**Kick-off: ceiling-hung SCARA robot**

Builders of packing lines need a four-axis SCARA robot arm that hangs from the gantry over their conveyors, because a pedestal robot takes up the floor between the belts. It picks trays and cartons of wrapped food. We will sell 120 a year from our catalogue. The lines have no room for a control cabinet, so drives and controls must be inside the robot.

**Targets**
- Payload 15 kg with gripper, reach 600 mm, vertical stroke 250 mm.
- Shoulder swing at least ±150°, tool roll at least ±180°. At every shoulder angle the tool can be drawn in to 160 mm from the shoulder axis.
- Speeds of at least 250°/s at the shoulder, 400 mm/s in lift and 750°/s in roll.
- Ten fully loaded picks a minute, out and back through 90°, for two shifts.
- Repeatability ±0.05 mm.
- Mass under 50 kg. With the tool drawn up, its shank ends no more than 750 mm below the gantry.
- The load stays up when power fails. Two-channel stop and guard circuits, to ISO 10218-1.
- Dry halls at 25 °C with carton dust. The robot is wiped, never hosed.
- The electronics can be exchanged while the robot hangs.

**Given interfaces**
- Gantry: four M12 bolts on 260 x 220 mm, with an 8 mm dowel midway along each long side. The frame is open between them over 210 x 160 mm, centred, with 50 mm of free height.
- Grippers clamp on a 20 h7 shank. They need a 6 mm air tube and a 24 V line with an M8 four-pole plug.
- Supply: 220 V single phase, 10 A.

Processes and suppliers are open.

---

**1. What 15 kg at 600 mm asks**

The payload weighs 147 N and tilts the shoulder with 147 × 0.6 = 88 N m at rest, or twice that when lifted at 1 g. About the shoulder (J1) its inertia is 15 × 0.6² = 5.4 kg m². I set J1 at 300°/s, the elbow (J2) at 360°/s, the lift (J3) at 500 mm/s and the roll (J4) at 900°/s. With 15 kg, J1 reaches its speed in 0.3 s and J2 in 0.2 s.

**2. Folding past its own column**

The links are 325 and 275 mm long. The outer arm lies on top of the inner arm. If it hung below, its upright motors would strike the inner arm on folding: the J4 motor stands only 108 mm from the elbow. On top, the hood passes the column instead.

At J2 = +155° the quill is √(325² + 275² − 2·325·275·cos 25°) = 139 mm from J1. The column's radius is 82.5 and the hood's nose 51, which leaves 5 mm. The column's foot is 200 mm across and would hit the nose, so the outer arm has a relief of radius 105 there.

**3. A column that is also the cabinet**

A box beside the column would stand in the hood's sweep. The electronics therefore go inside a 165 x 8 mm tube, as one drawer built round a hollow-fin heat sink. The drawer leaves through a window 104 x 344 mm.

That window opens the tube that carries J1's torque. A tube slit from end to end is 3(78.5/8)² ≈ 290 times softer in twist. The door is therefore structural: 3 mm sheet, metal to metal, with 44 M3 screws and round vents. I estimate about 1 mrad of twist at J1's peak of 390 N m, still to be tested.

Two fans draw air through a filter and over the J1 motor, then up the sink. 125 W over an estimated 5.1 W/K is 25 K above air that the motor and the fans have warmed by 7 K, so the sink stands near 57 °C in a 25 °C hall.

**4. Shoulder and elbow without backlash**

A planetary gear with 3 arcmin of play would give 0.5 mm at 600 mm. Strain-wave units have practically none, and their crossed-roller bearings carry the arm directly.

| Axis | Motor, ratio | Rated torque (efficiency 0.75) | Ramp with 15 kg, estimated | Peak |
|---|---|---|---|---|
| J1 | 2.39 N m, 80:1 | 140 N m | 290 N m | 390 N m |
| J2 | 1.27 N m, 50:1 | 47 N m | 118 N m | 127 N m |

One pick out and back has four ramps. At ten picks a minute the root-mean-square torque is 290 × √(1.2/6) = 130 N m at J1 and 118 × √(0.8/6) = 43 N m at J2, under their ratings, and J2's ramp under its peak, by less than an estimate can prove. J1's 300°/s needs 4,000 rpm, above the motor's rated 3,000. The lift is held to 1 g, which tilts the output bearings with an estimated 265 and 110 N m; they bear 313 and 156.

**5. One shaft for lift and roll**

A carriage on rails with a separate roll motor would widen the tower that has to pass the column. I use one hollow 20 mm ball-screw spline with 20 mm lead and two driven nuts.

- J3: 1.27 N m through a 2:1 belt gives 2π × 2.54 × 0.85 / 0.02 ≈ 680 N, against 147 N of payload plus the quill.
- J4: 0.64 N m × 20 × 0.85 = 11 N m.

The weak point is bending. At full stroke the tip is 330 mm below the spline nut, and I allow 60 N m there, or 12 m/s² sideways with 15 kg centred at the tip; a load that hangs lower allows less. J1 alone at 300°/s gives 16 m/s² at full reach, so the controller slows the swing as the quill goes out.

**6. A load that cannot screw itself down**

Braking the screw nut alone is not enough, because the quill could turn and wind down through it. Both nuts are braked. J3's 1.3 N m brake holds 1.3 × 2 × 2π / 0.02 ≈ 820 N. J4's holds 6.4 N m against the payload's 147 × 0.02 / 2π = 0.5 N m.

**7. Nine lines round two joints**

In-line motors leave no bore through J1 and J2; hollow drives would need offset motors and more belts in the column. A 42 mm conduit therefore runs outside, from the top flange to a swivel over the elbow. It is 640 mm long, and at J1's ends it needs 609 mm with R 100 bends. Air and tool lines end on the outer arm, so none of the robot's own lines moves with the quill.

**8. Stops with little room behind them**

J1 has a tough 12 mm pin in an arc groove with rubber pads. It bends in a full-speed crash and is renewed.

J2 has a hardened 10 mm pin. Beyond −100° it drives a shoe into a polyurethane bar. Beyond +155° there is under 1° before metal meets metal, so a 4 mm rubber strip in the nose relief meets the round foot first, at any J1 angle. A longer absorber would work inside the range.

**Making 120 a year**

- Arms, nut bracket, motor saddles: 6061, milled. Every interface needs machining anyway, so casting would save little work.
- Column: sawn 6061 tube, welded to flange and foot ring. The ceiling face, channel and foot are machined after welding.
- J1 seat, motor flanges, swivels: 6061, turned.
- Hood, door, inlet cover: 5052 sheet, laser-cut and rolled. The hood parts along its middle, so that each half comes off past the conduit.
- Hatch, lid, arm covers: 304 sheet. Collars: 304, turned.
- Heat sink: sawn 6063 extrusion.
- Bought: servos, reducers, screw-spline set, J4 gearbox and brake, belts, pulleys, bearings, drives, supplies, controller, conduit.

**Assembly and service**

1. Weld and machine the column. Bolt in the J1 drive, built up on its seat.
2. Bolt the inner arm on from below.
3. Build the outer arm on the bench: J2 drive, spline nut, J4 and J3 drives, nut bracket, quill. Set the belts by jack screws, then lower the arm on and bolt it.
4. Lay the finished harness in the open arm and flange channel; close grip, lid and cap.
5. Slide in the wired drawer, fix four screws, plug its front, test earth and brakes.
6. Fit hatch, inlet cover and door, then both hood halves.

The drawer comes out at the door while the robot hangs. With the door off, the robot may only be jogged. A capped hole under each reducer reaches the motor's end screw.

**Check against the brief**

- Payload, reach, stroke: met by layout and drive sizing, at 15 kg, 600 mm and 250 mm, with slower swings where the load hangs far below the nut.
- Shoulder ±170°, roll ±200°: met. Roll has no hard stop; the controller ends it.
- Drawn in to 160 mm at every shoulder angle: missed. It is 139 mm over most of the swing. Where J1 is far negative the conduit lies in the tower's way, J2 is held under +135° and the tool stays 234 mm out. Before the robot is released, I must work out where the conduit's ports and its slack have to lie for it to clear the tower at every shoulder angle; the model doesn't have that path yet.
- Speeds: lift and roll met, 500 mm/s and 900°/s, each alone, at their motors' rated 3,000 rpm. Shoulder to be tested: the 250°/s asked for already takes its motor to 3,300 rpm, above its rating. Its torque curve must first show the ramp's 290 / (80 × 0.75) = 4.8 N m at 4,000 rpm.
- Ten picks a minute: to be tested; the torque sums leave 7 to 9 %. Two swings and four full strokes take 2 × 0.6 + 4 × 0.55 = 3.4 of the 6 s, so the ramps can be lengthened. The life of reducers, belts and conduit lines (bent to R 53 as drawn) over two shifts has to be worked out.
- Repeatability: to be tested, including how the column settles.
- Mass: met at an estimated 40 to 45 kg; the first robot is to be weighed.
- Height: met, 642 mm from gantry to shank end.
- Load held without power: met by the brake sums.
- Two-channel stop and guard: provided with force-guided relays and a controlled stop; conformity to be tested.
- Dust and 25 °C: to be tested. The air inlet has a filter, but the door's vents and the quill's ball tracks are open to dust. The nuts need wipers and the vents a dust screen, neither in the model yet. Paint and stainless steel bear wiping; the quill must be kept oiled.
- Exchange while hanging: met; the drawer, 100 x 339 mm, passes the 104 x 344 mm window.
- Gantry: met. The cable cap stands 23 mm up into the frame's opening, which has 50.
- Shank, air, tool plug: met, with 20 h7, a 6 mm union and an M8 four-pole socket.
- Supply: to be tested. If J1 and J2 end full ramps together they draw (290 × 5.24 + 118 × 6.28) / 0.75 = 3.0 kW for a moment, against 2.2 kW from 220 V at 10 A, so where both speed up together the controller softens both ramps by a third, to 2.0 kW. Motor losses, electronics and the rectifier's power factor come on top, so the peak current must be worked out and the ramps matched to it. Braking feeds power back and keeps its full ramps.

One weakness stays open: a fully loaded, full-speed crash into J2's +155° stop brings an estimated 32 J, and the strip bears about 11. Column and hood should survive, but the screw-spline set must be renewed. The drive's own position limit acts too late to prevent it, as J2 needs 360 × 0.2 / 2 = 36° to stop. The controller therefore watches J2's speed over those last 36°. With s degrees left it allows 60 × √s °/s, from which the 0.2 s ramp just stops J2 in time, and it brakes J2 at once if it is faster. Braking 10 ms late would cost 3.6° and leave 60 × √3.6 = 114°/s at the strip, or 32 × (114/360)² = 3 J, which it bears. No robot may ship until this braking has been tried on it at full speed and load. If it fails, J2 must end at +151°, still 158 mm from J1, and a thicker strip take the 4° gained.

design.py (build123d, millimetres) builds the pieces and their assembly, and ends with product, the parts list, where each made piece names the folder of its shop programs. Its other words: bodies: what moves as one, the first standing still; joins: how the copies of a body hold; joints: a tree, each at 0 in the pose drawn; stops: copies that meet at the end of a range; couples: gears, screws, belts and cables; cables: drawn only; order: each copy with the way it comes from, and how far; show: about six seconds of the product at work; stands: false if it is held, hung or bolted down; mounted: what a wall, door or bench holds; carries: the load of its use; yearly: how many are made in a year; spec: the ratings, loads, sizes and flows of such a product; drives: what moves each axis; tools: tool points with their payload; unit: two parts of one bought reducer or screw. Part 1 of 4:

FILE: design.py
"""Ceiling-hung four-axis SCARA robot: 600 mm reach, 250 mm stroke, 15 kg payload."""

import functools
import math
from types import SimpleNamespace as Sizes

from build123d import *


# ---------------------------------------------------------------- axes; heights count from the inner arm's top face
HANG = 90  # that face above the quill's tip, drawn in
INNER_L, OUTER_L, STROKE = 325, 275, 250
REACH = INNER_L + OUTER_L
J1_RANGE, J2_RANGE, J4_RANGE = (-170, 170), (-100, 155), (-200, 200)
GAP = 2  # between links
PLAY = 0.04  # comes off every spigot and shaft
LEAD_IN = 0.5
PITCH = {3: 0.5, 4: 0.7, 5: 0.8, 6: 1.0, 8: 1.25, 10: 1.5}
CLEAR = {3: 3.4, 4: 4.5, 5: 5.5, 6: 6.6, 8: 9, 10: 11, 12: 13.5}
SINK = {3: 6.9, 5: 11.4}  # countersinks for ISO 10642
CENTRE = ((0, 0),)
DOWEL, DOWEL_L, DOWEL_DEPTH = 4, 12, 6.5  # ISO 2338
DIAMOND_SHANK, DIAMOND_LAND, DIAMOND_ANGLE = 4.02, 1.2, 60  # a diamond pin, shank 4 p6, only clocks a piece that a close pilot or a dowel centres
CORD, GLAND_W, GLAND_H = 2, 2.7, 1.5  # O-ring face glands
# depths of blind threads
LID_THREAD, MOTOR_THREAD, COVER_THREAD, BELLY_THREAD, NUT_THREAD, BRACKET_THREAD, SWIVEL_THREAD = 8.5, 11, 7, 10, 12, 14, 7.5
GASKET, GASKET_SET = 1.0, 0.85  # free and squeezed
PAD_T, BLOCK_T = 4, 8  # rubber sheets for pads, grips, guides and buffers
SHEET_GAP = 0.8  # round laser-cut pieces; outlasts their 0.3 and the coats
MARK_D, MARK_DEPTH, MARK_H = 3, 0.8, 12  # zero marks, which line up in pairs


def polar(r, angle):
    return r * math.cos(math.radians(angle)), r * math.sin(math.radians(angle))


def circle_of(d, count, first=0.0, x=0.0):
    """The points of a bolt circle about (x, 0)."""
    return [(x + p[0], p[1]) for p in (polar(d / 2, first + 360 * k / count) for k in range(count))]


def both_sides(*points):
    return [(x, side * y) for x, y in points for side in (-1, 1)]


# ---------------------------------------------------------------- column
FLANGE_X, FLANGE_W, FLANGE_T, FLANGE_R, FLANGE_Z = (-100, 220), 280, 20, 12, 532
FLANGE_TOP = FLANGE_Z + FLANGE_T
CEILING_HOLES = both_sides((-70, 110), (190, 110))  # M12 to the gantry, 260 x 220
CEILING_DOWELS, CEILING_DOWEL, CEILING_DOWEL_DEPTH = both_sides((60, 110)), 8, 10  # H7
COLUMN_D, COLUMN_WALL = 165, 8
COLUMN_BORE = COLUMN_D - 2 * COLUMN_WALL
SOCKET_D, SOCKET_TOP, SOCKET_FOOT = COLUMN_D + 0.6, 1.5, 5  # recesses that hold the tube for welding
COLUMN_WELD, WELD_GAP = 6, 0.15  # leg of the tube's two fillets, which aren't drawn
FOOT_D, FOOT_T = 200, 15  # foot ring and J1 seat alike
FOOT_Z = GAP + FOOT_T
TUBE_Z = FOOT_Z + FOOT_T - SOCKET_FOOT
TUBE_L = FLANGE_Z + SOCKET_TOP - TUBE_Z
FOOT_HOLES, FOOT_DOWEL = circle_of(183, 12, 15), [(-91.5, 0)]
SEAT_SPIGOT, SEAT_PLAY, SEAT_BORE_D, SEAT_BORE_DEPTH = 3, 0.15, 11, 7  # spigot in the welded ring, counterbores
PORT_X = 122  # upper conduit port
PORT_HOLES = [polar(27.5, angle) for angle in (45, 125, 235, 315)]  # uneven, so that the cap goes on one way only
WELL_D, CHANNEL_W, CHANNEL_FLOOR = 42, 34, 3  # cable way from the port into the column, cut after welding
CAP_STEPS, CAP_ROOM, CAP_BORE_D, CAP_BORE_DEPTH = [(70, 13), (45, 23)], (36, 19), 6, 3.5
CLAMP_X, CLAMP_L, CLAMP_W, CLAMP_R, CLAMP_DEPTH = -26, 8, 32, 3, 4  # the cap's pad presses the harness into its channel
BOND_AT, BOND_POCKET, BOND_R, BOND_DEPTH = (-79, -8), (-84.5, -14, -60, 16), 4, 6  # the column's earth lug lies under the lid
PANEL_T = 2.5  # lid and covers lie sunk in their seats, with countersunk screws
LID_D, LID_SINK, TONGUE_X, TONGUE_W, TONGUE_R = 178, 3.5, 99, 46, 3  # the tongue covers the channel as far as the cap
LID_Z = FLANGE_TOP - LID_SINK + GASKET_SET
LID_HOLES = circle_of(166, 6, 30)
PANEL_R, PANEL_SCREW_SIDE, PANEL_SCREW_EDGE, RECESS_SIDE = 5, 4, 6, 0.6  # curved covers; what lies at their sides is in degrees
RECESS_R = COLUMN_D / 2 - PANEL_T - GASKET_SET
WINDOW_R, BAY_FACING, BAY_ANGLE, BAY_WINDOW, BAY_CORNER = 6, 76, 52, 104, 25  # the electronics' bay opens to the far side
VENT_W, VENT_PITCH, VENT_ANGLES, MAT_T, MAT_SQUEEZE = 3, 6, ((-38, -2), (2, 38)), 5, 0.5
# The door carries J1's torque across its window. It is screwed down all round, metal to metal on a bare seat, and its vents are round holes
DOOR_T, DOOR_VENT_D, DOOR_VENT_PITCH, DOOR_VENT_COUNT, DOOR_VENT_Z = 3, 8, 12, 8, 118
DOOR_GAP = 1.4  # keeps the door's edge off the round that the cutter leaves in its recess
# Each cover: the way it faces, its middle, height, half angle, thickness, seat's radius and gap, its window's width, edge and corner,
#   rows of screws and how many more stand across each end, and its lowest slots and their rows.
HATCH = Sizes(facing=180, z=272, h=130, angle=35, t=PANEL_T, seat=RECESS_R, gap=SHEET_GAP, window=65, edge=12, corner=WINDOW_R,
              rows=3, across=0, vent_z=0, vents=0)  # cells
INLET = Sizes(facing=90, z=99, h=104, angle=BAY_ANGLE, t=PANEL_T, seat=RECESS_R, gap=SHEET_GAP, window=BAY_WINDOW, edge=10, corner=BAY_CORNER,
              rows=3, across=0, vent_z=-39, vents=14)  # filter mat and the J1 motor's plugs
DOOR = Sizes(facing=BAY_FACING, z=338, h=364, angle=BAY_ANGLE, t=DOOR_T, seat=COLUMN_D / 2 - DOOR_T, gap=DOOR_GAP, window=BAY_WINDOW, edge=10, corner=BAY_CORNER,
             rows=15, across=7, vent_z=0, vents=0)  # the drawer's way out, and the air's
PANELS = (HATCH, INLET, DOOR)
# Sockets in the column's wall, above the tower's sweep and behind the conduit's: the way they face, height, thread, pitch, flange
MAINS = Sizes(facing=139, z=484, d=20, pitch=1.5, flange=26)
NETWORK = Sizes(facing=158, z=484, d=16, pitch=1.5, flange=22)
STOP = Sizes(facing=158, z=512, d=16, pitch=1.5, flange=22)
AIR = Sizes(facing=139, z=512, d=14, pitch=1.0, flange=19)
SOCKETS, SPOT_DEPTH, SPOT_ROOM = (MAINS, NETWORK, STOP, AIR), 1.5, 1
SOCKET_L = COLUMN_WALL - SPOT_DEPTH

# ---------------------------------------------------------------- electronics, with y toward the door
# Fans, units and stop board are one drawer, built round a hollow-fin heat sink. It stands on the fan deck, and four screws hold it to two cleats.
#   Every plug and screw that ties it to the robot faces the door, and it slides out there while the robot hangs.
# The fans draw 39 m3/h (12.3 W/K) at 135 Pa through the filter mat and over the J1 motor (70 W), which warms it by 7 K with the fans' own 12 W.
#   30 m3/h go up the sink's channels (0.18 m2 at 40 W/m2K; 5.1 W/K over the entering air), then through the resistor and out at the door's top;
#   the rest washes the cases and the board. Drives (90 W) and logic (35 W) so put the sink 25 K over that air.
#   In a 25 C room the sink and the link supply stand at 57 C and the drives at 60; the resistor (95 W at most, 1.6 W/K) comes last, at 105.
FAN_DECK_D, FAN_DECK_Z, FAN_DECK_T = COLUMN_BORE - 2 * WELD_GAP, 163, 5
GROMMET_AT, GROMMET_BORE, GROMMET_HOLE, GROMMET_D = (55, 22), 14, 20, 23  # the J1 motor's two cables pass the deck
FAN_Y, FAN_W, FAN_T, FAN_BORE, FAN_HUB = 30.2, 60, 25, 57, 30
FAN_HOLES = both_sides((-25, 25), (25, 25))
FANS_AT = both_sides((0, FAN_Y))
FLOOR_W, FLOOR_L, FLOOR_R, FLOOR_T = 66, 126, 5, 3  # the drawer's floor; the plenum has the same outline
PLENUM_T, PLENUM_BORE, PLENUM_DEPTH, THROAT_R, BLEED_D, BLEEDS = 12, 59, 8, 4, 9, both_sides((-22, FAN_Y), (22, FAN_Y))
FLOOR_Z = FAN_DECK_Z + FAN_DECK_T
FAN_Z = FLOOR_Z + FLOOR_T
PLENUM_Z = FAN_Z + FAN_T
HEAT_SINK_Z, HEAT_SINK_L, HEAT_SINK_W, HEAT_SINK_D, HEAT_SINK_Y, HEAT_SINK_WALL, HEAT_SINK_R = PLENUM_Z + PLENUM_T, 278, 32, 96, -12, 4.5, 1
AIRWAYS, AIRWAY_GAP, AIRWAY_PITCH = 12, 4.5, 7
AIRWAY_W, AIRWAY_SPAN = HEAT_SINK_W - 2 * HEAT_SINK_WALL, (AIRWAYS - 1) * AIRWAY_PITCH + AIRWAY_GAP
HEAT_SINK_BACK, HEAT_SINK_FRONT = HEAT_SINK_Y - HEAT_SINK_D / 2, HEAT_SINK_Y + HEAT_SINK_D / 2
END_HOLES, END_THREAD = [(0, HEAT_SINK_Y + side * (HEAT_SINK_D + AIRWAY_SPAN) / 4) for side in (-1, 1)], 9.5  # for plenum and resistor
WING_W, WING_T, RIB_ROOT, RIB_TIP, RIB_H, RIB_PLAY = 54, 4, 14, 10, 2.5, 0.3  # the sink's back; its rib finds a notch in each cleat
CLEAT_W, CLEAT_T, CLEAT_THREAD, CLEAT_SCREW_X, CLEATS_Z = 64, 8, 7.2, 21.5, (214, 480)
EARTHS_AT = both_sides((477, 6))  # z, x on the sink's front: from the mains socket, and to the outer arm
# Units lie on both flanks of the sink, on heat paste. Each has its height, its flank (1: +x) and middle, and plugs on its front:
#   how far up, how far out from the sink, width, and the y of the cable's layer (None: the cable leaves straight toward the door).
UNIT_W, UNIT_T, UNIT_FOOT, UNIT_BORE_D, UNIT_SCREW_EDGE = 86, 32, 3, 6.5, 5
UNIT_FRONT, PLUG_H, PLUG_OVER, PLUG_STUB = HEAT_SINK_Y + UNIT_W / 2, 12, 4, 9
LOW, HIGH, TOP = 39, 46.5, 52
DRIVE = Sizes(h=64, plugs=dict(link=(0, 29, 5.5, LOW), stop=(0, 22.5, 5.5, LOW), bus=(0, 16, 5.5, HIGH), motor=(17, 6, 12, None), encoder=(-17, 6, 12, None)))
DRIVES_AT = {1: (1, 414), 2: (-1, 414), 3: (-1, 348), 4: (1, 348)}
LINK = Sizes(h=94, at=(-1, 267), plugs=dict(link=(-40, 29, 5.5, LOW), mains=(-40, 29, 5.5, HIGH), onward=(-40, 6, 12, LOW), resistor=(-40, 6, 12, TOP)))
SUPPLY = Sizes(h=56, at=(1, 286), plugs=dict(mains=(21, 6, 12, LOW), out=(21, 28, 8, None)))
FILTER = Sizes(h=26, at=(-1, 461), plugs=dict(mains=(0, 14, 10, HIGH), out=(0, 29, 5.5, HIGH)))
CONTROLLER = Sizes(h=26, at=(1, 461), plugs=dict(board=(0, 6, 12, HIGH), bus=(0, 16, 5.5, HIGH), network=(0, 26, 12, HIGH)))
RESISTOR_FOOT, RESISTOR_H, RESISTOR_SLOTS, RESISTOR_GAP, RESISTOR_PITCH, RESISTOR_PLUG = 3, 18, 22, 2.3, 3.5, (10.5, 12)
EAR, EAR_T = 4, 2  # from the battery holder's side to its screw; thickness
HOLDER = Sizes(w=58, h=64, t=12, plug=(16, 38, 6, 16))
HOLDER_EARS = both_sides((0, HOLDER.h / 2 + EAR))
BOARD_Z, CARRIER_T, CARRIER_HOLES = 260, 3, both_sides((0, 25))
CELL_D, CELL_L, CELL_PITCH = 14.3, 50.3, 15.4  # ER14505, AA size
BOARD_W, BOARD_H, BOARD_T, BOARD_R, BOARD_LIFT, BOARD_HOLE = 100, 80, 1.6, 3, 6, 3.2
BOARD_HOLES = both_sides((-45, 35), (45, 35))
BOARD_PLUGS = {"supply": (-34, 2), "stop": (6, 34), "drives": (22, -34), "controller": (-32, -19), "tool": (-30, 34), "battery": (44, -16), "fans": (-30, -34)}
BOARD_PLUG_H = 7

# ---------------------------------------------------------------- servos and strain-wave units, catalogue sizes
PILOT_H, SHOULDER, MOTOR_EAR, ENCODER_L, PLUG_SIZE, PLUG_OFFSET = 3, 3.5, 7, 22, 14, 8
FRAME_80 = dict(frame=80, pilot=70, circle=90, bolt=6, shaft=19, shaft_l=35, key=6, key_l=20, key_end=4, end_bolt=6, washer=24)
FRAME_60 = dict(frame=60, pilot=50, circle=70, bolt=5, shaft=14, shaft_l=30, key=5, key_l=16, key_end=4, end_bolt=5, washer=18)
MOTOR_1, MOTOR_2 = Sizes(**FRAME_80, body=83, brake=0), Sizes(**FRAME_60, body=66, brake=0)
MOTOR_3, MOTOR_4 = Sizes(**FRAME_60, body=66, brake=26), Sizes(**FRAME_60, body=48, brake=0)
KEYWAY_DEPTH, WASHER_T, DRAW = {5: 2.3, 6: 2.8}, 3, 0.5  # DIN 6885; a hub stands DRAW past its shaft
GEAR_L, GEAR_RATIO, GEAR_SHAFT = 58, 10, Sizes(**{**FRAME_60, "shaft_l": 40, "key_l": 28, "key_end": 2})
BRAKE_D, BRAKE_H, BRAKE_BORE, BRAKE_DISC, BRAKE_HOLES, BRAKE_THREAD = 71, 18, 28, (52, -6, -3), circle_of(63, 3, 60), 8.5  # on the J4 gearbox's shaft
J1 = Sizes(ratio=80, motor=MOTOR_1, x=0, z=FOOT_Z + SEAT_SPIGOT, flange=138, flange_t=12, body=113, depth=45, spigot=90, spigot_h=5, spline=82,
           bolt=6, holes=circle_of(125, 12), output=80, centre=26, out_bolt=10, out_circle=55, out_thread=15, out_ring=68,
           wave_h=16, wave_bore=28, wave_bolt=5, wave_holes=circle_of(45, 4, 45), hub=34, adapter=56, plate=144, plate_t=24,
           arm_depth=60, recess=116, floor=18, heads=76, cover=96, cover_holes=circle_of(86, 4, 45), cap_h=6.5, stop_r=76, stop_d=12, stop_l=60, range=J1_RANGE)
J2 = Sizes(ratio=50, motor=MOTOR_2, x=INNER_L, z=14, flange=107, flange_t=10, body=86, depth=36, spigot=67, spigot_h=6, spline=62.5,
           bolt=5, holes=circle_of(96, 10, 18), output=62, centre=20, out_bolt=8, out_circle=42, out_thread=12, out_ring=53,
           wave_h=12, wave_bore=22, wave_bolt=4, wave_holes=circle_of(35, 4, 45), hub=26, adapter=44, plate=110, plate_t=22,
           arm_depth=44, recess=88, floor=11, heads=58, cover=78, cover_holes=circle_of(68, 4, 45), cap_h=4, stop_r=52, stop_d=10, stop_l=32, range=J2_RANGE)
ADAPTER_T, OUTPUT_PILOT, COVER_T = 6, 2.5, 1.5
for j in (J1, J2):
    j.face = j.flange_t + j.plate_t  # the motor's face, over the reducer flange's underside
    j.out_z = j.z - j.depth
    j.out_holes, j.out_dowel = circle_of(j.out_circle, 8, 22.5), [(j.out_circle / 2, 0)]
    j.cover_z = -j.arm_depth + COVER_T + GASKET_SET

# ---------------------------------------------------------------- end stops: a pin runs in an arc groove
# J1: the tough pin meets a pad, then metal, and bears the drive's 5.1 kN elastically. Struck by the loaded arm at full speed (133 J) it bends aside
#   in its slot, 14 mm at 9.7 kN, and is renewed; that leaves 95 MPa on the groove's end and 195 in the pin's seat.
# J2 (32 J) runs free through its range. Just beyond +155 the buffer in the nose's relief meets the column's foot; the groove's end backs it up, before the hood meets the column.
#   Beyond -100 the pin drives a shoe 24 mm into a polyurethane buffer (8 cm3, G 7 MPa), at 3.6 kN in the end.
#   With 15 kg on the quill at full stroke that is 165 N m at the spline nut (275 MPa), and 450 MPa in the hardened pin.
STOP_OUT, GROOVE_H, GROOVE_ROOM, STOP_BEYOND, STOP_SOLID = 10.5, 9, 1, 0.2, 0.5
BEND_SLOT_L, BEND_SLOT_DEPTH, BUFFER_L, PIN_EDGE = 36, 16, 3, 0.8
STOP_HOLE = 9.97  # undersize reamer: 0.02 to 0.045 tight on the J2 pin
J2_PIN_ANGLE, J2_PIN_TIP, J2_GROOVE_H = -36, -18.5, 20  # between two of the reducer's screws
ARC_BUFFER_R, ARC_BUFFER_L, ARC_BUFFER_W, POCKET_W, POCKET_R = 54, 50, 8, 15, 4  # the pocket leaves the buffer room to swell
SHOE_W, SHOE_H, SHOE_T = 14, 19, 5


def arc_angle(j, length):
    return math.degrees(length / j.stop_r)


J1.groove = [a + way * (STOP_BEYOND + arc_angle(J1, BUFFER_L - GROOVE_ROOM / 2)) for a, way in zip(J1_RANGE, (-1, 1))]
J2.groove = [J2_PIN_ANGLE + J2_RANGE[0] - STOP_BEYOND, J2_PIN_ANGLE + J2_RANGE[1] + STOP_SOLID - arc_angle(J2, GROOVE_ROOM / 2)]
J2_PIN_AT = polar(J2.stop_r, J2_PIN_ANGLE)
SHOE_ANGLE = J2.groove[0] - math.degrees(math.asin((J2.stop_d / 2 + SHOE_T) / J2.stop_r))  # of its back
ARC_BUFFER_ANGLE = SHOE_ANGLE - math.degrees(ARC_BUFFER_L / ARC_BUFFER_R)  # of its fixed end

# ---------------------------------------------------------------- inner arm
INNER_R1, INNER_R2, KNEES = 66, 60, (125, 265)
BAYS, BAY_WALL, BAY_ROOF, BAY_R = [(90, 170), (178, 255)], 10, 6, 11
PLUG_X, PLUG_D, PLUG_HOLE, PLUG_SINK = 126, 36, 32, 1.5
BELLY_X, BELLY_INSET, BELLY_R, BELLY_BEND, BELLY_NOTCH, BELLY_NOTCH_R = (54, 333), 4, 6, 2, 82, 3  # notched round the J2 cover
BELLY_HOLES = [*both_sides((62, 45), (INNER_L, 48.5)), (63, 0), (274, 0)]

# ---------------------------------------------------------------- outer arm, from J2
OUTER_R1, OUTER_R2, OUTER_ROUND = 63, 51, 12
RIM_HIGH, RIM_LOW, RIM_KNEES, RIM_R = 77, 38, (34, 211), 200
TUB_WALL, TUB_END, TUB_R = 5, 228, 11
WEB_X, WEB_W, WEB_Z, ARM_EARTH_AT = (62, 216), 58, 7, (63, -34)
RELIEF_AT, RELIEF_R, RELIEF_Z = polar(INNER_L, 180 - J2_RANGE[1]), FOOT_D / 2 + 5, FOOT_Z + FOOT_T + 1  # clears the column's foot at +155
WELD_RELIEF_R = COLUMN_D / 2 + COLUMN_WELD + 5.5  # the lip over that relief is bevelled from here at 45 degrees, clear of the foot's weld
NOSE_BUFFER_H, NOSE_BUFFER_ANGLE, NOSE_BUFFER_R, NOSE_BUFFER_FACING = 30, 21, 8, -103  # lines the relief: height, half angle, corner, and its middle from the column's axis
BUTTON_X, BUTTON_Z, BUTTON_D = 20, 60, 12
# The tool's lines end on the far flank, in an M8 4-pole socket (IEC 61076-2-104) and a push-in union
TOOL = Sizes(x=38, z=56, d=12, pitch=1.0, flange=16)
OUTLET = Sizes(x=64, z=56, d=AIR.d, pitch=AIR.pitch, flange=AIR.flange)
POST_D, POSTS, POST_BORE_D, POST_BORE_DEPTH = 12, both_sides((48, 45), (149, 45)), 9.5, 5.5

# ---------------------------------------------------------------- quill and belts
QUILL_D, QUILL_BORE, QUILL_TIP, QUILL_L, LEAD = 20, 14, -90, 488, 20
TOOL_SEAT, BALL_D, BALL_DEPTH = 40, 3, 1.2  # plain end, 20 h7; ball tracks
NUT_SEAT, NUT_FLANGE, NUT_FLANGE_T, NUT_D = 56, 72, 6, 43.5
ROW_D, ROW_BALL, ROW_BALLS, ROW_GAP, ROW_IN = 45, 4, 20, 1.5, 4  # each nut's two angular-contact ball rows
NUT_HOLES, PULLEY_HOLES = circle_of(64, 6), circle_of(31, 6, 30)
COLLAR_D, COLLAR_H, COLLAR_Z, COLLAR_SLIT, COLLAR_SCREW, COLLAR_SEAT, COLLAR_BORE_D = 38, 25, -38, 1.5, 14.5, 5, 8
COLLAR_SCREWS_Z = (6.5, 18.5)  # two M4 hold 3.8 kN, twice the lift's peak
BUMPER_D, BUMPER_T, OVERRUN = 36, 3, 0.2
TOOTH, TEETH_NUT, TEETH_MOTOR, PITCH_LINE = 5, 44, 22, 0.61  # AT5, ISO 17396
TOOTH_H, TOOTH_TIP, GROOVE_FLOOR, TOOTH_FLANK, TIP_R = 1.2, 2.5, 2.7, 25, 0.6
BELT_W, BELT_BACK, BELT_3, BELT_4 = 16, 1.5, 340, 500
PULLEY_W, PULLEY_PILOT, PULLEY_WEB, PULLEY_BORE, PULLEY_ROOM, PULLEY_DROP, PULLEY_FLANGE = 17, 2, 9, 22, 40, 27, 39
PULLEY_4_Z, PULLEY_3_Z = RIM_LOW + 1, RIM_LOW + 21
BRACKET_R, BRACKET_BACK, BRACKET_H, BRACKET_ROOM, BRACKET_ROOM_H, BRACKET_CORNER = 48, -42, 58, 37.5, 40, 4
BRACKET_HOLES, BRACKET_DOWELS = both_sides((-36, 42.5), (34, 26)), [(42.5, 0), (-16, -42.5)]
BRACKET_PIN_ANGLE = math.degrees(math.atan2(BRACKET_DOWELS[0][1] - BRACKET_DOWELS[1][1], BRACKET_DOWELS[0][0] - BRACKET_DOWELS[1][0]))  # the diamond pin's relief faces the dowel
SPLINE_NUT = Sizes(ring=25, end=PULLEY_4_Z + PULLEY_PILOT - GAP, tail=GAP - COLLAR_Z - COLLAR_H - BUMPER_T - OVERRUN, nose=50)
SCREW_NUT = Sizes(ring=18, end=RIM_LOW + BRACKET_H - PULLEY_3_Z - PULLEY_W + PULLEY_PILOT, tail=22 - OVERRUN, nose=NUT_D)
SCREW_NUT_Z = RIM_LOW + BRACKET_H
TOP_BUMPER_Z = SCREW_NUT_Z + SCREW_NUT.tail + OVERRUN + STROKE
# Each motor plate is a saddle over the belts. It slides on its slots, pushed by two jack screws: J3 from the nut bracket, then J4 from J3
PLATE_FRONT, PLATE_T, PLATE_R, PLATE_FOOT, PLATE_SLOT_X, PLATE_TRAVEL, PLATE_SEAT, PLATE_BORE_D = 31, 8, 5, 11.5, 22, 5, 5, 9.5
JACKS = both_sides((PLATE_FRONT, 17))
GEAR_SCREW_L, LOW_HEAD_D, LOW_HEAD_H = 12, 8.5, 3.5  # the gearbox's screws have low heads, as the J4 belt runs under two of them


def pitch_r(teeth):
    return teeth * TOOTH / (2 * math.pi)


def belt_centres(length):
    """Distance between the two pulleys of a belt of that pitch length."""
    big, small = pitch_r(TEETH_NUT), pitch_r(TEETH_MOTOR)
    centres = length / 3
    for _ in range(20):
        lean = math.asin((big - small) / centres)
        centres = (length - math.pi * (big + small) - 2 * lean * (big - small)) / (2 * math.cos(lean))
    return centres


J3_X, J4_X = OUTER_L - belt_centres(BELT_3), OUTER_L - belt_centres(BELT_4)
J3_FACE, J4_FACE = PULLEY_3_Z + PULLEY_DROP, PULLEY_4_Z + PULLEY_DROP
# rear end, half widths of tunnel, belt room and legs, and from the motor's face the tunnel's roof and the arm's floor
PLATE_3 = Sizes(x=J3_X, back=-31, tunnel=32, room=27, leg=36, roof=-28.5, floor=J2.z - J3_FACE)
PLATE_4 = Sizes(x=J4_X, back=-37, tunnel=36.5, room=23, leg=40, roof=-29, floor=J2.z - J4_FACE)
for plate in (PLATE_3, PLATE_4):
    plate.slots = both_sides(*[(x, plate.leg + CLEAR[5]) for x in (-PLATE_SLOT_X, PLATE_SLOT_X)])
PLATE_SCREWS = [(plate.x + x, y) for plate in (PLATE_4, PLATE_3) for x, y in plate.slots]

# ---------------------------------------------------------------- hood and conduit
HOOD_T, HOOD_BEND, HOOD_SEAM = 2, 2, SHEET_GAP
DECK_Z, TOWER_Z, TOWER_X, TOWER_ANGLE = 206, 448, 168, 80
# The hood parts along its middle, and each half comes off sideways past the conduit; a strip inside the nose ties them
HOOD_SCREWS = both_sides((-48, 10), (102, 35), (158, 38))
STRIP_T, STRIP_Z, STRIP_ANGLES, STRIP_SCREW_ANGLE, STRIP_SCREWS_Z = 3, (110, 440), (-14, 42), 28, (125, 275, 425)
SHELF_T, SHELF_INSET, SHELF_END, SHELF_R = 6, 4, 165, 6  # conduit bracket
SHELF_Z = DECK_Z - HOOD_T - SHELF_T
SHELF_NOTCH_X, SHELF_NOTCH_W, SHELF_NOTCH_R = 154, 64, 6.5  # room for the J3 motor
SWIVEL_D, SWIVEL_H, SWIVEL_LIP, SWIVEL_HOLES, SWIVEL_GRUB = 62, 12, (43, 2), [(-y, -x) for x, y in PORT_HOLES], -60
HOOD_PORT = SWIVEL_D + 2
GRIP_D, GRIP_SQUEEZE, GRIP_BORE = 48, 0.8, 21  # grips the harness under the lower swivel
BEARING_BORE, BEARING_D, BEARING_W = 35, 47, 7  # 6807
BEARING_Z = SWIVEL_H - SWIVEL_LIP[1] - BEARING_W
SLEEVE_D, SLEEVE_L, SLEEVE_BORE, SLEEVE_SHOULDER, SLEEVE_THREAD, SLEEVE_THREAD_L, SLEEVE_RELIEF = 50, 23, 28, 38.5, 32, 10, 2.5  # M32 x 1.5
CLIP_GROOVE, CLIP_W, CLIP_T, CLIP_LAND = 33, 1.6, 1.5, 3  # DIN 471, 35
FITTING_D, FITTING_H, FITTING_SOCKET = 54, 26, 18
MOTOR_LEAD_D, BRAKED_LEAD_D, ENCODER_LEAD_D, AIR_D, TOOL_LEAD_D, EARTH_D = 7, 8, 6, 6, 4.5, 3  # screened flexing cables, tube and wire
CONDUIT_D = 42
# Places on the conduit, each with its heading and climb. Its slack for J1 curls round the elbow's axis, inside the ring that the tower sweeps
CONDUIT_BOW = [((135, -32, 426), -68, -28), ((185, -62, 387), 8, -31), ((226, -30, 364), 64, -12), ((220, 43, 365), 124, 15),
               ((217, 116, 373), 62, -7), ((257, 147, 355), 10, -28), ((301, 131, 329), -49, -24), ((323, 18, 295), -85, -44)]
LAY = 10  # degrees by which the lines turn in the conduit from place to place, so that each comes out on its own side


# ================================================================ features
def disc(d, z0, z1, at=CENTRE, mode=Mode.ADD):
    with Locations(*[(x, y, (z0 + z1) / 2) for x, y in at]):
        Cylinder(d / 2, abs(z1 - z0), mode=mode)


def hole(d, z0, z1, at=CENTRE):
    disc(d, z0, z1, at, Mode.SUBTRACT)


def block(x0, x1, y0, y1, z0, z1, mode=Mode.ADD):
    with Locations(((x0 + x1) / 2, (y0 + y1) / 2, (z0 + z1) / 2)):
        Box(abs(x1 - x0), abs(y1 - y0), abs(z1 - z0), mode=mode)


def drill_depth(size, depth):
    """The full depth of the tap drill under a blind thread."""
    return abs(depth) + 2 * PITCH[size]


def tapped(size, z, depth, at):
    """Blind threads from the face at z; they go up where depth is positive."""
    hole(size, z, z + depth, at)
    hole(size - PITCH[size], z, z + math.copysign(drill_depth(size, depth), depth), at)


def lead_in(d, z, way, at=CENTRE, size=LEAD_IN):
    """The 45 degree mouth of a bore that goes from z upward (way 1) or downward (-1)."""
    radii = (d / 2 + size, d / 2)[::way]
    with Locations(*[(x, y, z + way * size / 2) for x, y in at]):
        Cone(*radii, size, mode=Mode.SUBTRACT)


def countersunk(size, top, at):
    """Clearance holes from z = 0 to the face at top, for ISO 10642 screws."""
    hole(CLEAR[size], 0, top, at)
    lead_in(CLEAR[size], top, -1, at, (SINK[size] - CLEAR[size]) / 2)


def radial(r, angle, z):
    """A place on a cylinder about the z axis; its own z points outward."""
    return Location(Plane((*polar(r, angle), z), x_dir=(0, 0, 1), z_dir=(*polar(1, angle), 0)))


def curved_sheet(r, t, h, half_angle, corner=0):
    """A sheet bent to the inside radius r about the z axis; its middle faces -x."""
    with BuildPart() as sheet:
        with BuildSketch(Plane.XZ.rotated((0, 0, 180 - half_angle))):
            with Locations((r + t / 2, 0)):
                Rectangle(t, h)
        revolve(axis=Axis.Z, revolution_arc=2 * half_angle)
        if corner:
            fillet([e for e in sheet.edges() if abs(e.length - t) < 1e-4], corner)
    return sheet.part


def edge_mark(x, r, angle):
    """Where a zero mark's cutter stands, at a round of radius r about (x, 0)."""
    return shifted([polar(r + MARK_D / 2 - MARK_DEPTH, angle)], x)


def shifted(points, x):
    return [(x + p[0], p[1]) for p in points]


def section(outside, inside=(), start=0.0, edge=LEAD_IN):
    """Half section (r, z) of a round piece from its steps (diameter, z where the step ends), with the outer edges chamfered."""

    def side(steps):
        ends = [start, *(z for _, z in steps)]
        return [(d / 2, z) for k, (d, _) in enumerate(steps) for z in ends[k:k + 2]]

    corners = side(outside) + side(inside or [(0, outside[-1][1])])[::-1]
    points = []
    for before, p, after in zip(corners[-1:] + corners, corners, corners[1:] + corners[:1]):
        a, b = Vector(before) - Vector(p), Vector(after) - Vector(p)
        if p[0] > 0 and edge and b.cross(a).Z > 0:
            c = min(edge, 0.3 * a.length, 0.3 * b.length)
            points += [(p[0] + c * v.X / v.length, p[1] + c * v.Y / v.length) for v in (a, b)]
        else:
            points.append(p)
    return points


def turned(points):
    with BuildSketch(Plane.XZ) as half:
        Polygon(*points, align=None)
    revolve(half.sketch, Axis.Z)


def flank(r1, r2, length):
    """Sine and cosine of the angle by which a link's flanks close in."""
    s = (r1 - r2) / length
    return s, math.sqrt(1 - s * s)


def link_outline(r1, r2, length, z=0.0):
    s, c = flank(r1, r2, length)
    a, b = (r1 * s, r1 * c), (length + r2 * s, r2 * c)
    with BuildSketch(Plane.XY.offset(z)) as outline:
        with BuildLine():
            Line(a, b)
            ThreePointArc(b, (length + r2, 0), (b[0], -b[1]))
            Line((b[0], -b[1]), (a[0], -a[1]))
            ThreePointArc((a[0], -a[1]), (-r1, 0), a)
        make_face()
    return outline.sketch


def link_bay(r1, r2, length, inset, x0, x1, corner, z=0.0):
    """What lies between x0 and x1 of a link's outline drawn in by inset, with round corners."""
    outline = link_outline(r1 - inset, r2 - inset, length)
    with BuildSketch(Plane.XY.offset(z)) as bay:
        add(outline)
        with Locations(((x0 + x1) / 2, 0)):
            Rectangle(x1 - x0, 4 * r1, mode=Mode.INTERSECT)
        fillet([v for v in bay.vertices() if min(abs(v.X - x0), abs(v.X - x1)) < 1e-3], corner)
    return bay.sketch


def side_view(corners):
    """A closed outline in x and z; a third number rounds its corner."""
    with BuildSketch(Plane.XZ) as view:
        Polygon(*[c[:2] for c in corners], align=None)
        for x, z, r in (c for c in corners if len(c) > 2):
            fillet(view.vertices().sort_by_distance((x, z, 0))[0], r)
    return view.sketch


# ================================================================ column
def lid_outline(gap=0.0, z=0.0):
    with BuildSketch(Plane.XY.offset(z)) as outline:
        Circle(LID_D / 2 + gap)
        with Locations((TONGUE_X / 2, 0)):
            RectangleRounded(TONGUE_X + 2 * gap, TONGUE_W + 2 * gap, TONGUE_R + gap)
    return outline.sketch


def make_top_flange():
    ledge = FLANGE_T - LID_SINK
    with BuildPart() as flange:
        with BuildSketch():
            with Locations((sum(FLANGE_X) / 2, 0)):
                RectangleRounded(FLANGE_X[1] - FLANGE_X[0], FLANGE_W, FLANGE_R)
        extrude(amount=FLANGE_T)
        hole(COLUMN_BORE, 0, FLANGE_T)
        hole(SOCKET_D, 0, SOCKET_TOP)
        hole(WELL_D, 0, FLANGE_T, [(PORT_X, 0)])
        block(0, PORT_X, -CHANNEL_W / 2, CHANNEL_W / 2, CHANNEL_FLOOR, FLANGE_T, Mode.SUBTRACT)
        extrude(lid_outline(SHEET_GAP, ledge), LID_SINK, dir=(0, 0, 1), mode=Mode.SUBTRACT)
        hole(CLEAR[3], 0, FLANGE_T, shifted(PORT_HOLES, PORT_X))
        hole(CLEAR[12], 0, FLANGE_T, CEILING_HOLES)
        hole(CEILING_DOWEL, FLANGE_T - CEILING_DOWEL_DEPTH, FLANGE_T, CEILING_DOWELS)
        tapped(3, ledge, -LID_THREAD, LID_HOLES)
        x0, y0, x1, y1 = BOND_POCKET
        with BuildSketch(Plane.XY.offset(ledge)):
            with Locations(((x0 + x1) / 2, (y0 + y1) / 2)):
                RectangleRounded(x1 - x0, y1 - y0, BOND_R)
        extrude(amount=-BOND_DEPTH, mode=Mode.SUBTRACT)
        hole(4, 0, FLANGE_T, [BOND_AT])  # M4
    return flange.part


def panel_place(p):
    return Pos(0, 0, p.z) * Rot(0, 0, p.facing - 180)


def panel_holes(p):
    """A cover's screws, as angle and height from its middle."""
    span, wide = p.h - 2 * PANEL_SCREW_EDGE, p.angle - PANEL_SCREW_SIDE
    sides = [(side * wide, span * (k / (p.rows - 1) - 0.5)) for side in (-1, 1) for k in range(p.rows)]
    return sides + [(wide * (2 * k / (p.across + 1) - 1), end * span / 2) for end in (-1, 1) for k in range(1, p.across + 1)]


def on_panel(r, points):
    return [radial(r, 180 + angle, z) for angle, z in points]


def recess_sizes(p):
    """Height, half angle and corner of a cover's recess."""
    return p.h + 2 * p.gap, p.angle + RECESS_SIDE * p.gap / SHEET_GAP, PANEL_R + p.gap


def window_outline(p, over=0.0):
    with BuildSketch(Plane.YZ) as outline:
        RectangleRounded(p.window + 2 * over, p.h - 2 * p.edge + 2 * over, p.corner + over)
    return outline.sketch


def socket_place(s):
    return radial(COLUMN_D / 2 - SPOT_DEPTH, s.facing, s.z)


def make_column_tube():
    foot = Pos(0, 0, -TUBE_Z)
    with BuildPart() as tube:
        disc(COLUMN_D, 0, TUBE_L)
        hole(COLUMN_BORE, 0, TUBE_L)
        for p in PANELS:
            place = foot * panel_place(p)
            add(place * curved_sheet(p.seat, COLUMN_WALL, *recess_sizes(p)), mode=Mode.SUBTRACT)
            extrude(place * window_outline(p), COLUMN_D, dir=(*polar(1, p.facing), 0), mode=Mode.SUBTRACT)
            with Locations(*[place * screw for screw in on_panel(p.seat, panel_holes(p))]):
                Cylinder(3 / 2, 2 * COLUMN_WALL, mode=Mode.SUBTRACT)  # M3
        for s in SOCKETS:
            with Locations(foot * socket_place(s)):
                Cylinder((s.flange + SPOT_ROOM) / 2, COLUMN_WALL, align=(Align.CENTER, Align.CENTER, Align.MIN), mode=Mode.SUBTRACT)
                Cylinder(s.d / 2, 3 * COLUMN_WALL, mode=Mode.SUBTRACT)  # the socket's thread
    return tube.part


FOOT_RING = section([(FOOT_D, FOOT_T)], [(COLUMN_BORE, FOOT_T - SOCKET_FOOT), (SOCKET_D, FOOT_T)], edge=0.8)


def make_foot_ring():
    with BuildPart() as ring:
        turned(FOOT_RING)
        hole(6, 0, FOOT_T, FOOT_HOLES)  # M6
        hole(DOWEL, 0, DOWEL_DEPTH, FOOT_DOWEL)
    return ring.part


J1_SEAT = section([(FOOT_D, FOOT_T), (COLUMN_BORE - SEAT_PLAY, FOOT_T + SEAT_SPIGOT)], [(J1.body, FOOT_T + SEAT_SPIGOT)], edge=0.8)


def stop_groove(j):
    with BuildSketch() as groove:
        with BuildLine(mode=Mode.PRIVATE):
            middle = CenterArc((j.x, 0), j.stop_r, j.groove[0], j.groove[1] - j.groove[0])
        SlotArc(middle, j.stop_d + GROOVE_ROOM)
    return groove.sketch


SEAT_MARK = edge_mark(0, FOOT_D / 2, 0)


def make_j1_seat():
    with BuildPart() as seat:
        turned(J1_SEAT)
        hole(J1.bolt, 0, FOOT_T + SEAT_SPIGOT, J1.holes)
        hole(CLEAR[6], 0, FOOT_T, FOOT_HOLES)
        hole(SEAT_BORE_D, 0, SEAT_BORE_DEPTH, FOOT_HOLES)
        hole(DOWEL, FOOT_T - DOWEL_DEPTH, FOOT_T, FOOT_DOWEL)
        extrude(stop_groove(J1), GROOVE_H, dir=(0, 0, 1), mode=Mode.SUBTRACT)
        hole(MARK_D, 0, MARK_H, SEAT_MARK)
    return seat.part


def vent_heights(p):
    return [p.vent_z + VENT_PITCH * k for k in range(p.vents)]


def cover_holes(p):
    """The hatch also carries the battery holder."""
    return panel_holes(p) + (HOLDER_EARS if p is HATCH else [])


def curved_cover(p):
    r = COLUMN_D / 2 - p.t
    with BuildPart() as cover:
        add(curved_sheet(r, p.t, p.h, p.angle, PANEL_R))
        with Locations(*on_panel(COLUMN_D / 2 + 1, cover_holes(p))):
            CounterSinkHole(CLEAR[3] / 2, SINK[3] / 2 + 1, 2 * p.t, 90)
        for a, b in VENT_ANGLES if p.vents else ():
            vent = Rot(0, 0, (a + b) / 2) * curved_sheet(r - 1, p.t + 2, VENT_W, (b - a) / 2)
            with Locations(*[(0, 0, z) for z in vent_heights(p)]):
                add(vent, mode=Mode.SUBTRACT)
    return cover.part


def curved_gasket(p):
    with BuildPart() as gasket:
        add(curved_sheet(RECESS_R, GASKET, p.h, p.angle, PANEL_R))
        with Locations(*on_panel(RECESS_R, panel_holes(p))):
            Cylinder(CLEAR[3] / 2, 4 * GASKET, mode=Mode.SUBTRACT)
        half_angle = math.degrees(math.asin(p.window / 2 / (RECESS_R + GASKET / 2)))
        add(curved_sheet(RECESS_R - GASKET, 3 * GASKET, p.h - 2 * p.edge, half_angle, WINDOW_R), mode=Mode.SUBTRACT)
    return gasket.part


def make_hatch():
    return curved_cover(HATCH)


def make_inlet_cover():
    return curved_cover(INLET)


def door_vents():
    """A square field of holes, as angle and height from the door's middle."""
    steps = [DOOR_VENT_PITCH * (k - (DOOR_VENT_COUNT - 1) / 2) for k in range(DOOR_VENT_COUNT)]
    return [(math.degrees(x / (DOOR.seat + DOOR_T / 2)), DOOR_VENT_Z + z) for x in steps for z in steps]


def make_door():
    with BuildPart() as door:
        add(curved_cover(DOOR))
        with Locations(*on_panel(DOOR.seat, door_vents())):
            Cylinder(DOOR_VENT_D / 2, 4 * DOOR_T, mode=Mode.SUBTRACT)
    return door.part


def make_hatch_gasket():
    return curved_gasket(HATCH)


def make_inlet_gasket():
    return curved_gasket(INLET)


def make_filter_mat():
    """Cut a little larger than the inlet's window, and pushed into it."""
    with BuildPart() as mat:
        add(curved_sheet(RECESS_R - MAT_T, MAT_T, INLET.h, INLET.angle))
        extrude(window_outline(INLET, MAT_SQUEEZE), COLUMN_D, dir=(-1, 0, 0), mode=Mode.INTERSECT)
    return mat.part


def lid_blank():
    """The lid's outline, with a notch for the cap's pad."""
    outline = lid_outline()
    with BuildSketch() as blank:
        add(outline)
        with Locations((PORT_X + CLAMP_X - CLAMP_L / 2 - SHEET_GAP, 0)):
            RectangleRounded(WELL_D, CHANNEL_W, CLAMP_R, align=(Align.MIN, Align.CENTER), mode=Mode.SUBTRACT)
    return blank.sketch


def make_lid():
    with BuildPart() as lid:
        extrude(lid_blank(), PANEL_T, dir=(0, 0, 1))
        countersunk(3, PANEL_T, LID_HOLES)
    return lid.part


def make_lid_gasket():
    with BuildPart() as gasket:
        extrude(lid_outline(), GASKET, dir=(0, 0, 1))
        hole(COLUMN_BORE, 0, GASKET)
        block(0, PORT_X, -CHANNEL_W / 2, CHANNEL_W / 2, 0, GASKET, Mode.SUBTRACT)
        hole(CLEAR[3], 0, GASKET, LID_HOLES)
    return gasket.part


def make_fan_deck():
    """Welded into the tube from below. It shuts the bore, so that all air goes through the fans."""
    with BuildPart() as deck:
        with BuildSketch():
            Circle(FAN_DECK_D / 2)
            SlotCenterToCenter(2 * FAN_Y, FAN_BORE, rotation=90, mode=Mode.SUBTRACT)
            with Locations(GROMMET_AT):
                Circle(GROMMET_HOLE / 2, mode=Mode.SUBTRACT)
        extrude(amount=FAN_DECK_T)
    return deck.part


def rib_outline(play=0.0):
    root, tip, y = RIB_ROOT / 2 + play, RIB_TIP / 2 + play, HEAT_SINK_BACK - RIB_H - play
    return (-root, HEAT_SINK_BACK), (-tip, y), (tip, y), (root, HEAT_SINK_BACK)


def on_back(y, z):
    """The places of two of the drawer's screws; their z points to the door."""
    return [Location((side * CLEAT_SCREW_X, y, z), (-90, 0, 0)) for side in (-1, 1)]


def cleat_outline():
    with BuildSketch() as outline:
        Circle(FAN_DECK_D / 2)
        with Locations((0, HEAT_SINK_BACK)):
            Rectangle(CLEAT_W, FAN_DECK_D, align=(Align.CENTER, Align.MAX), mode=Mode.INTERSECT)
        Polygon(*rib_outline(RIB_PLAY), align=None, mode=Mode.SUBTRACT)
    return outline.sketch


def make_cleat():
    """Welded to the wall across from the door, and tapped afterwards."""
    with BuildPart() as cleat:
        extrude(cleat_outline(), CLEAT_T, dir=(0, 0, 1))
        with Locations(*on_back(HEAT_SINK_BACK, CLEAT_T / 2)):
            Cylinder(4 / 2, 2 * CLEAT_THREAD, mode=Mode.SUBTRACT)  # M4
            Cylinder((4 - PITCH[4]) / 2, 2 * drill_depth(4, CLEAT_THREAD), mode=Mode.SUBTRACT)
    return cleat.part


FAN_SCREWS = [(x + u, y + v) for x, y in FANS_AT for u, v in FAN_HOLES]


def drawer_plate(t):
    with BuildSketch() as outline:
        RectangleRounded(FLOOR_W, FLOOR_L, FLOOR_R)
    extrude(outline.sketch, t)


def make_drawer_floor():
    """Its countersunk face slides on the deck."""
    with BuildPart() as floor:
        drawer_plate(FLOOR_T)
        hole(FAN_BORE, 0, FLOOR_T, FANS_AT)
        countersunk(3, FLOOR_T, FAN_SCREWS)
    return floor.part


def throat_outline():
    with BuildSketch() as throat:
        with Locations((0, HEAT_SINK_Y)):
            RectangleRounded(AIRWAY_W, AIRWAY_SPAN, THROAT_R)
    return throat.sketch


def make_plenum():
    """Gathers both fans' air into the sink's channels, and bleeds some past the units."""
    with BuildPart() as plenum:
        drawer_plate(PLENUM_T)
        hole(PLENUM_BORE, 0, PLENUM_DEPTH, FANS_AT)
        extrude(throat_outline(), PLENUM_T, dir=(0, 0, 1), mode=Mode.SUBTRACT)
        hole(BLEED_D, 0, PLENUM_T, BLEEDS)
        hole(CLEAR[3], 0, PLENUM_T, END_HOLES)
        hole(3, 0, PLENUM_T, FAN_SCREWS)  # M3
    return plenum.part

def on_flank(side, z):
    """A unit's place on the sink: its x points to the door and its z outward, so that it stands on its head on the -x flank."""
    return Location(Plane((side * HEAT_SINK_W / 2, HEAT_SINK_Y, z), x_dir=(0, 1, 0), z_dir=(side, 0, 0)))


def on_front(x, z, out=0.0):
    return Location(Plane((x, HEAT_SINK_FRONT + out, z), x_dir=(-1, 0, 0), z_dir=(0, 1, 0)))


def unit_holes(unit):
    """Over the first and the last of the sink's channels; a low unit has two."""
    x, y = (AIRWAYS - 1) * AIRWAY_PITCH / 2, unit.h / 2 - UNIT_SCREW_EDGE
    return both_sides((-x, y), (x, y)) if unit.h > UNIT_T else [(-x, 0), (x, 0)]


UNITS = [*((unit, unit.at) for unit in (LINK, SUPPLY, FILTER, CONTROLLER)), *((DRIVE, at) for at in DRIVES_AT.values())]
UNIT_SCREWS = [on_flank(side, z) * Pos(p) for flank_side in (-1, 1) for unit, (side, z) in UNITS if side == flank_side for p in unit_holes(unit)]
CARRIER_PLACE, BOARD_PLACE = on_front(0, BOARD_Z), on_front(0, BOARD_Z, CARRIER_T)
FRONT_THREADS = [*((3, CARRIER_PLACE * Pos(p)) for p in CARRIER_HOLES), *((4, on_front(x, z)) for z, x in EARTHS_AT)]
FRONT_WALL = (HEAT_SINK_D - AIRWAY_SPAN) / 2


def heat_sink_section():
    with BuildSketch() as profile:
        with Locations((0, HEAT_SINK_Y)):
            Rectangle(HEAT_SINK_W, HEAT_SINK_D)
        with Locations((0, HEAT_SINK_BACK)):
            Rectangle(WING_W, WING_T, align=(Align.CENTER, Align.MIN))
        Polygon(*rib_outline(), align=None)
        fillet(profile.vertices(), HEAT_SINK_R)
        with Locations((0, HEAT_SINK_Y)), GridLocations(0, AIRWAY_PITCH, 1, AIRWAYS):
            RectangleRounded(AIRWAY_W, AIRWAY_GAP, HEAT_SINK_R, mode=Mode.SUBTRACT)
    return profile.sketch


def make_heat_sink():
    """A sawn length of hollow-fin extrusion."""
    foot = Pos(0, 0, -HEAT_SINK_Z)
    with BuildPart() as sink:
        extrude(heat_sink_section(), HEAT_SINK_L, dir=(0, 0, 1))
        tapped(3, 0, END_THREAD, END_HOLES)
        tapped(3, HEAT_SINK_L, -END_THREAD, END_HOLES)
        with Locations(*[foot * place for place in UNIT_SCREWS]):
            Cylinder(3 / 2, 2 * (HEAT_SINK_WALL + HEAT_SINK_R), mode=Mode.SUBTRACT)  # M3
        for size, place in FRONT_THREADS:
            with Locations(foot * place):
                Cylinder(size / 2, 2 * (FRONT_WALL + HEAT_SINK_R), mode=Mode.SUBTRACT)  # M3, M4
        with Locations(*[foot * place for z in CLEATS_Z for place in on_back(HEAT_SINK_BACK, z)]):
            Cylinder(CLEAR[4] / 2, 3 * WING_T, mode=Mode.SUBTRACT)
    return sink.part


def make_board_carrier():
    with BuildPart() as carrier:
        with BuildSketch():
            RectangleRounded(BOARD_W, BOARD_H, BOARD_R)
        extrude(amount=CARRIER_T)
        countersunk(3, CARRIER_T, CARRIER_HOLES)
        hole(3, 0, CARRIER_T, BOARD_HOLES)  # M3
    return carrier.part


def make_stop_board():
    with BuildPart() as board:
        with BuildSketch():
            RectangleRounded(BOARD_W, BOARD_H, BOARD_R)
        extrude(amount=BOARD_T)
        hole(BOARD_HOLE, 0, BOARD_T, BOARD_HOLES)
    return board.part


# ================================================================ strain-wave drives; z = 0 is the reducer flange's underside
def motor_holes(m):
    return circle_of(m.circle, 4, 45)


def motor_flange_section(j):
    return section([(j.plate, j.plate_t)], [(j.spigot + 2 * GLAND_W, GLAND_H), (j.spigot, j.spigot_h + 0.5), (j.motor.pilot, j.plate_t)])


def motor_flange(j):
    with BuildPart() as flange:
        turned(motor_flange_section(j))
        hole(CLEAR[j.bolt], 0, j.plate_t, j.holes)
        tapped(j.motor.bolt, j.plate_t, -MOTOR_THREAD, motor_holes(j.motor))
    return flange.part


def make_j1_motor_flange():
    return motor_flange(J1)


def make_j2_motor_flange():
    return motor_flange(J2)


def adapter_section(j):
    """z = 0 lies on the wave generator."""
    top = j.plate_t - SHOULDER
    return section([(j.wave_bore - PLAY, 0), (j.adapter, ADAPTER_T), (j.hub, top)], [(j.motor.shaft, top)], j.plate_t - j.motor.shaft_l - DRAW)


def keyway(m, z0, z1):
    block(0, m.shaft / 2 + KEYWAY_DEPTH[m.key], -m.key / 2, m.key / 2, z0, z1, Mode.SUBTRACT)


def wave_adapter(j):
    with BuildPart() as adapter:
        turned(adapter_section(j))
        keyway(j.motor, -j.motor.shaft_l, j.plate_t)
        hole(CLEAR[j.wave_bolt], 0, ADAPTER_T, j.wave_holes)
    return adapter.part


def make_j1_wave_adapter():
    return wave_adapter(J1)


def make_j2_wave_adapter():
    return wave_adapter(J2)


def washer_section(m):
    return section([(m.washer, WASHER_T)], [(CLEAR[m.end_bolt], WASHER_T)], edge=0.3)


def ring_of(points):
    with BuildPart() as ring:
        turned(points)
    return ring.part


def make_j1_end_washer():
    return ring_of(washer_section(MOTOR_1))


def make_end_washer():
    return ring_of(washer_section(MOTOR_2))


def circular_spline(j):
    top = j.flange_t + j.spigot_h
    with BuildPart() as ring:
        turned(section([(j.body - PLAY, 0), (j.flange, j.flange_t), (j.spigot - PLAY, top)], [(j.spline + 0.1, top)], -8))
        hole(CLEAR[j.bolt], 0, j.flange_t, j.holes)
    return ring.part


def bearing_outer_ring(j):
    """The crossed-roller bearing's outer ring, with the seal's recess."""
    z, race = -j.depth, j.output + PLAY
    return ring_of(section([(j.body - PLAY, -8)], [(j.output + 12, z + 8), (race, z + 10), (j.output + 8, z + 16), (race, z / 2), (j.spline + 2, -8)], z + 4, 0.3))


def bearing_inner_ring(j):
    z, d = -j.depth, j.output - PLAY
    with BuildPart() as ring:
        turned(section([(d, z + 10 + PLAY), (j.output + 7.9, z + 16 - PLAY), (d, z / 2)], [(j.centre, z / 2)], z))
        with BuildSketch(Plane.XY.offset(z)):
            Circle(j.out_ring / 2 + GLAND_W)
            Circle(j.out_ring / 2, mode=Mode.SUBTRACT)
        extrude(amount=GLAND_H, mode=Mode.SUBTRACT)
        hole(j.out_bolt, z, z + j.out_thread, j.out_holes)
        hole(DOWEL, z, z + DOWEL_DEPTH, j.out_dowel)
    return ring.part


def output_seal(j):
    """A radial shaft seal, drawn with its lip relaxed."""
    return ring_of(section([(j.output + 12.2, 8 - j.depth)], [(j.output - 1.3, 5.5 - j.depth), (j.output + 3, 8 - j.depth)], 4 - j.depth, 0.3))


def flexspline(j):
    z, rim = -j.depth / 2, j.flange_t + 0.5
    return ring_of(section([(j.out_circle, z + 3), (j.spline, rim)], [(j.centre, z + 4), (j.spline - 1.4, rim)], z, 0))


def wave_generator(j):
    with BuildPart() as plug:
        turned(section([(j.spline - 1.5, j.flange_t)], [(j.wave_bore, j.flange_t)], j.flange_t - j.wave_h))
        hole(j.wave_bolt, j.flange_t - j.wave_h, j.flange_t, j.wave_holes)
    return plug.part


# ================================================================ servos; z = 0 is the mounting face, the shaft points down
def frame_block(m, z0, z1, notched):
    with BuildSketch(Plane.XY.offset(z0)) as square:
        RectangleRounded(m.frame, m.frame, 5)
        if notched:
            with GridLocations(m.frame, m.frame, 2, 2):
                RectangleRounded(*[m.frame - m.circle / math.sqrt(2) + 2 * m.bolt + 1] * 2, m.bolt, mode=Mode.SUBTRACT)
    extrude(square.sketch, z1 - z0)


def plug_at(m, encoder):
    """The middle of a motor's power or encoder plug."""
    length = m.body + m.brake
    return Vector(-PLUG_OFFSET if encoder else PLUG_OFFSET, (m.frame + PLUG_SIZE) / 2 - 1.5, length + (ENCODER_L / 2 if encoder else -12))


def motor_plug(m, encoder):
    p, h = plug_at(m, encoder), PLUG_SIZE / 2
    block(p.X - h, p.X + h, p.Y - h, p.Y + h, p.Z - h, p.Z + h)


def motor_case(m):
    """Flange, housing and stator."""
    with BuildPart() as case:
        frame_block(m, 0, MOTOR_EAR, False)
        frame_block(m, MOTOR_EAR, m.body, True)
        turned(section([(m.pilot - PLAY, 1)], start=-PILOT_H))
        hole(CLEAR[m.bolt], 0, MOTOR_EAR, motor_holes(m))
        hole(m.shaft + 3 + PLAY, -PILOT_H, m.body)
        hole(m.frame / 2 + 1, 12, m.body - 10)
        if not m.brake:
            motor_plug(m, False)
    return case.part


def motor_brake(m):
    with BuildPart() as brake:
        frame_block(m, m.body, m.body + m.brake, True)
        hole(m.shaft + 4, m.body, m.body + m.brake)
        hole(m.frame - 17, m.body + 4, m.body + 8)
        motor_plug(m, False)
    return brake.part


def motor_encoder(m):
    z = m.body + m.brake
    with BuildPart() as cap:
        frame_block(m, z, z + ENCODER_L, True)
        hole(38, z, z + ENCODER_L - 8)
        motor_plug(m, True)
    return cap.part


def key_at(m):
    return Pos(m.shaft / 2 + KEYWAY_DEPTH[m.key] - 0.3 - m.key, 0, m.key_end + m.key_l / 2 - m.shaft_l)


def key_outline(m, play=0.0):
    with BuildSketch(Plane.YZ) as outline:
        SlotOverall(m.key_l - play, m.key - play, rotation=90)
    return outline.sketch


def shaft_end(m):
    extrude(key_at(m) * key_outline(m), m.key, mode=Mode.SUBTRACT)
    hole(m.end_bolt, -m.shaft_l, 16 - m.shaft_l)


def motor_rotor(m):
    """Shaft with magnets, brake disc and encoder disc."""
    d, z = m.shaft + 3, m.body + m.brake
    brake = [(d, m.body + 4.3), (m.frame - 18, m.body + 7.7)] if m.brake else []
    with BuildPart() as rotor:
        turned(section([(m.shaft - PLAY / 2, -SHOULDER), (d, 12.05), (m.frame / 2, m.body - 10.05), *brake, (d, z + 6), (34, z + 8)], start=-m.shaft_l, edge=0.3))
        shaft_end(m)
    return rotor.part


def key(m):
    with BuildPart() as bar:
        extrude(key_outline(m, PLAY / 2), m.key)
    return bar.part


def make_gear_case():
    m = MOTOR_4
    with BuildPart() as case:
        frame_block(m, 0, 14, False)
        disc(m.frame - 2, 14, GEAR_L - 22)
        frame_block(m, GEAR_L - 22, GEAR_L, False)
        turned(section([(m.pilot - PLAY, 1)], start=-PILOT_H))
        hole(m.shaft + 3 + PLAY, -PILOT_H, 8)
        hole(46, 8, 26)
        hole(28 + PLAY, 26, GEAR_L)
        hole(m.pilot, GEAR_L - SHOULDER, GEAR_L)
        hole(m.bolt, 0, 11, motor_holes(m))
        hole(m.bolt, GEAR_L - 12, GEAR_L, motor_holes(m))
    return case.part


def make_gear_carrier():
    m = GEAR_SHAFT
    with BuildPart() as carrier:
        turned(section([(m.shaft - PLAY / 2, -SHOULDER), (m.shaft + 3, 8.05), (45, 25.95)], start=-m.shaft_l, edge=0.3))
        hole(7, 12, 26)
        shaft_end(m)
    return carrier.part


def make_gear_sun():
    m = MOTOR_4
    with BuildPart() as sun:
        turned(section([(6, 26.05), (28, GEAR_L - SHOULDER)], start=13, edge=0.3))
        hole(m.shaft, GEAR_L - m.shaft_l - DRAW, GEAR_L)
        keyway(m, GEAR_L - m.shaft_l, GEAR_L)
    return sun.part


def make_j4_brake():
    """Mounting plate, armature and magnet, drawn as one; z = 0 lies on the motor plate."""
    d, low, high = BRAKE_DISC
    with BuildPart() as brake:
        turned(section([(BRAKE_D, 0)], [(BRAKE_BORE, low - 0.1), (d + 2, high + 0.1), (BRAKE_BORE, 0)], -BRAKE_H, 0.3))
        hole(CLEAR[4], -BRAKE_H, 0, BRAKE_HOLES)
    return brake.part
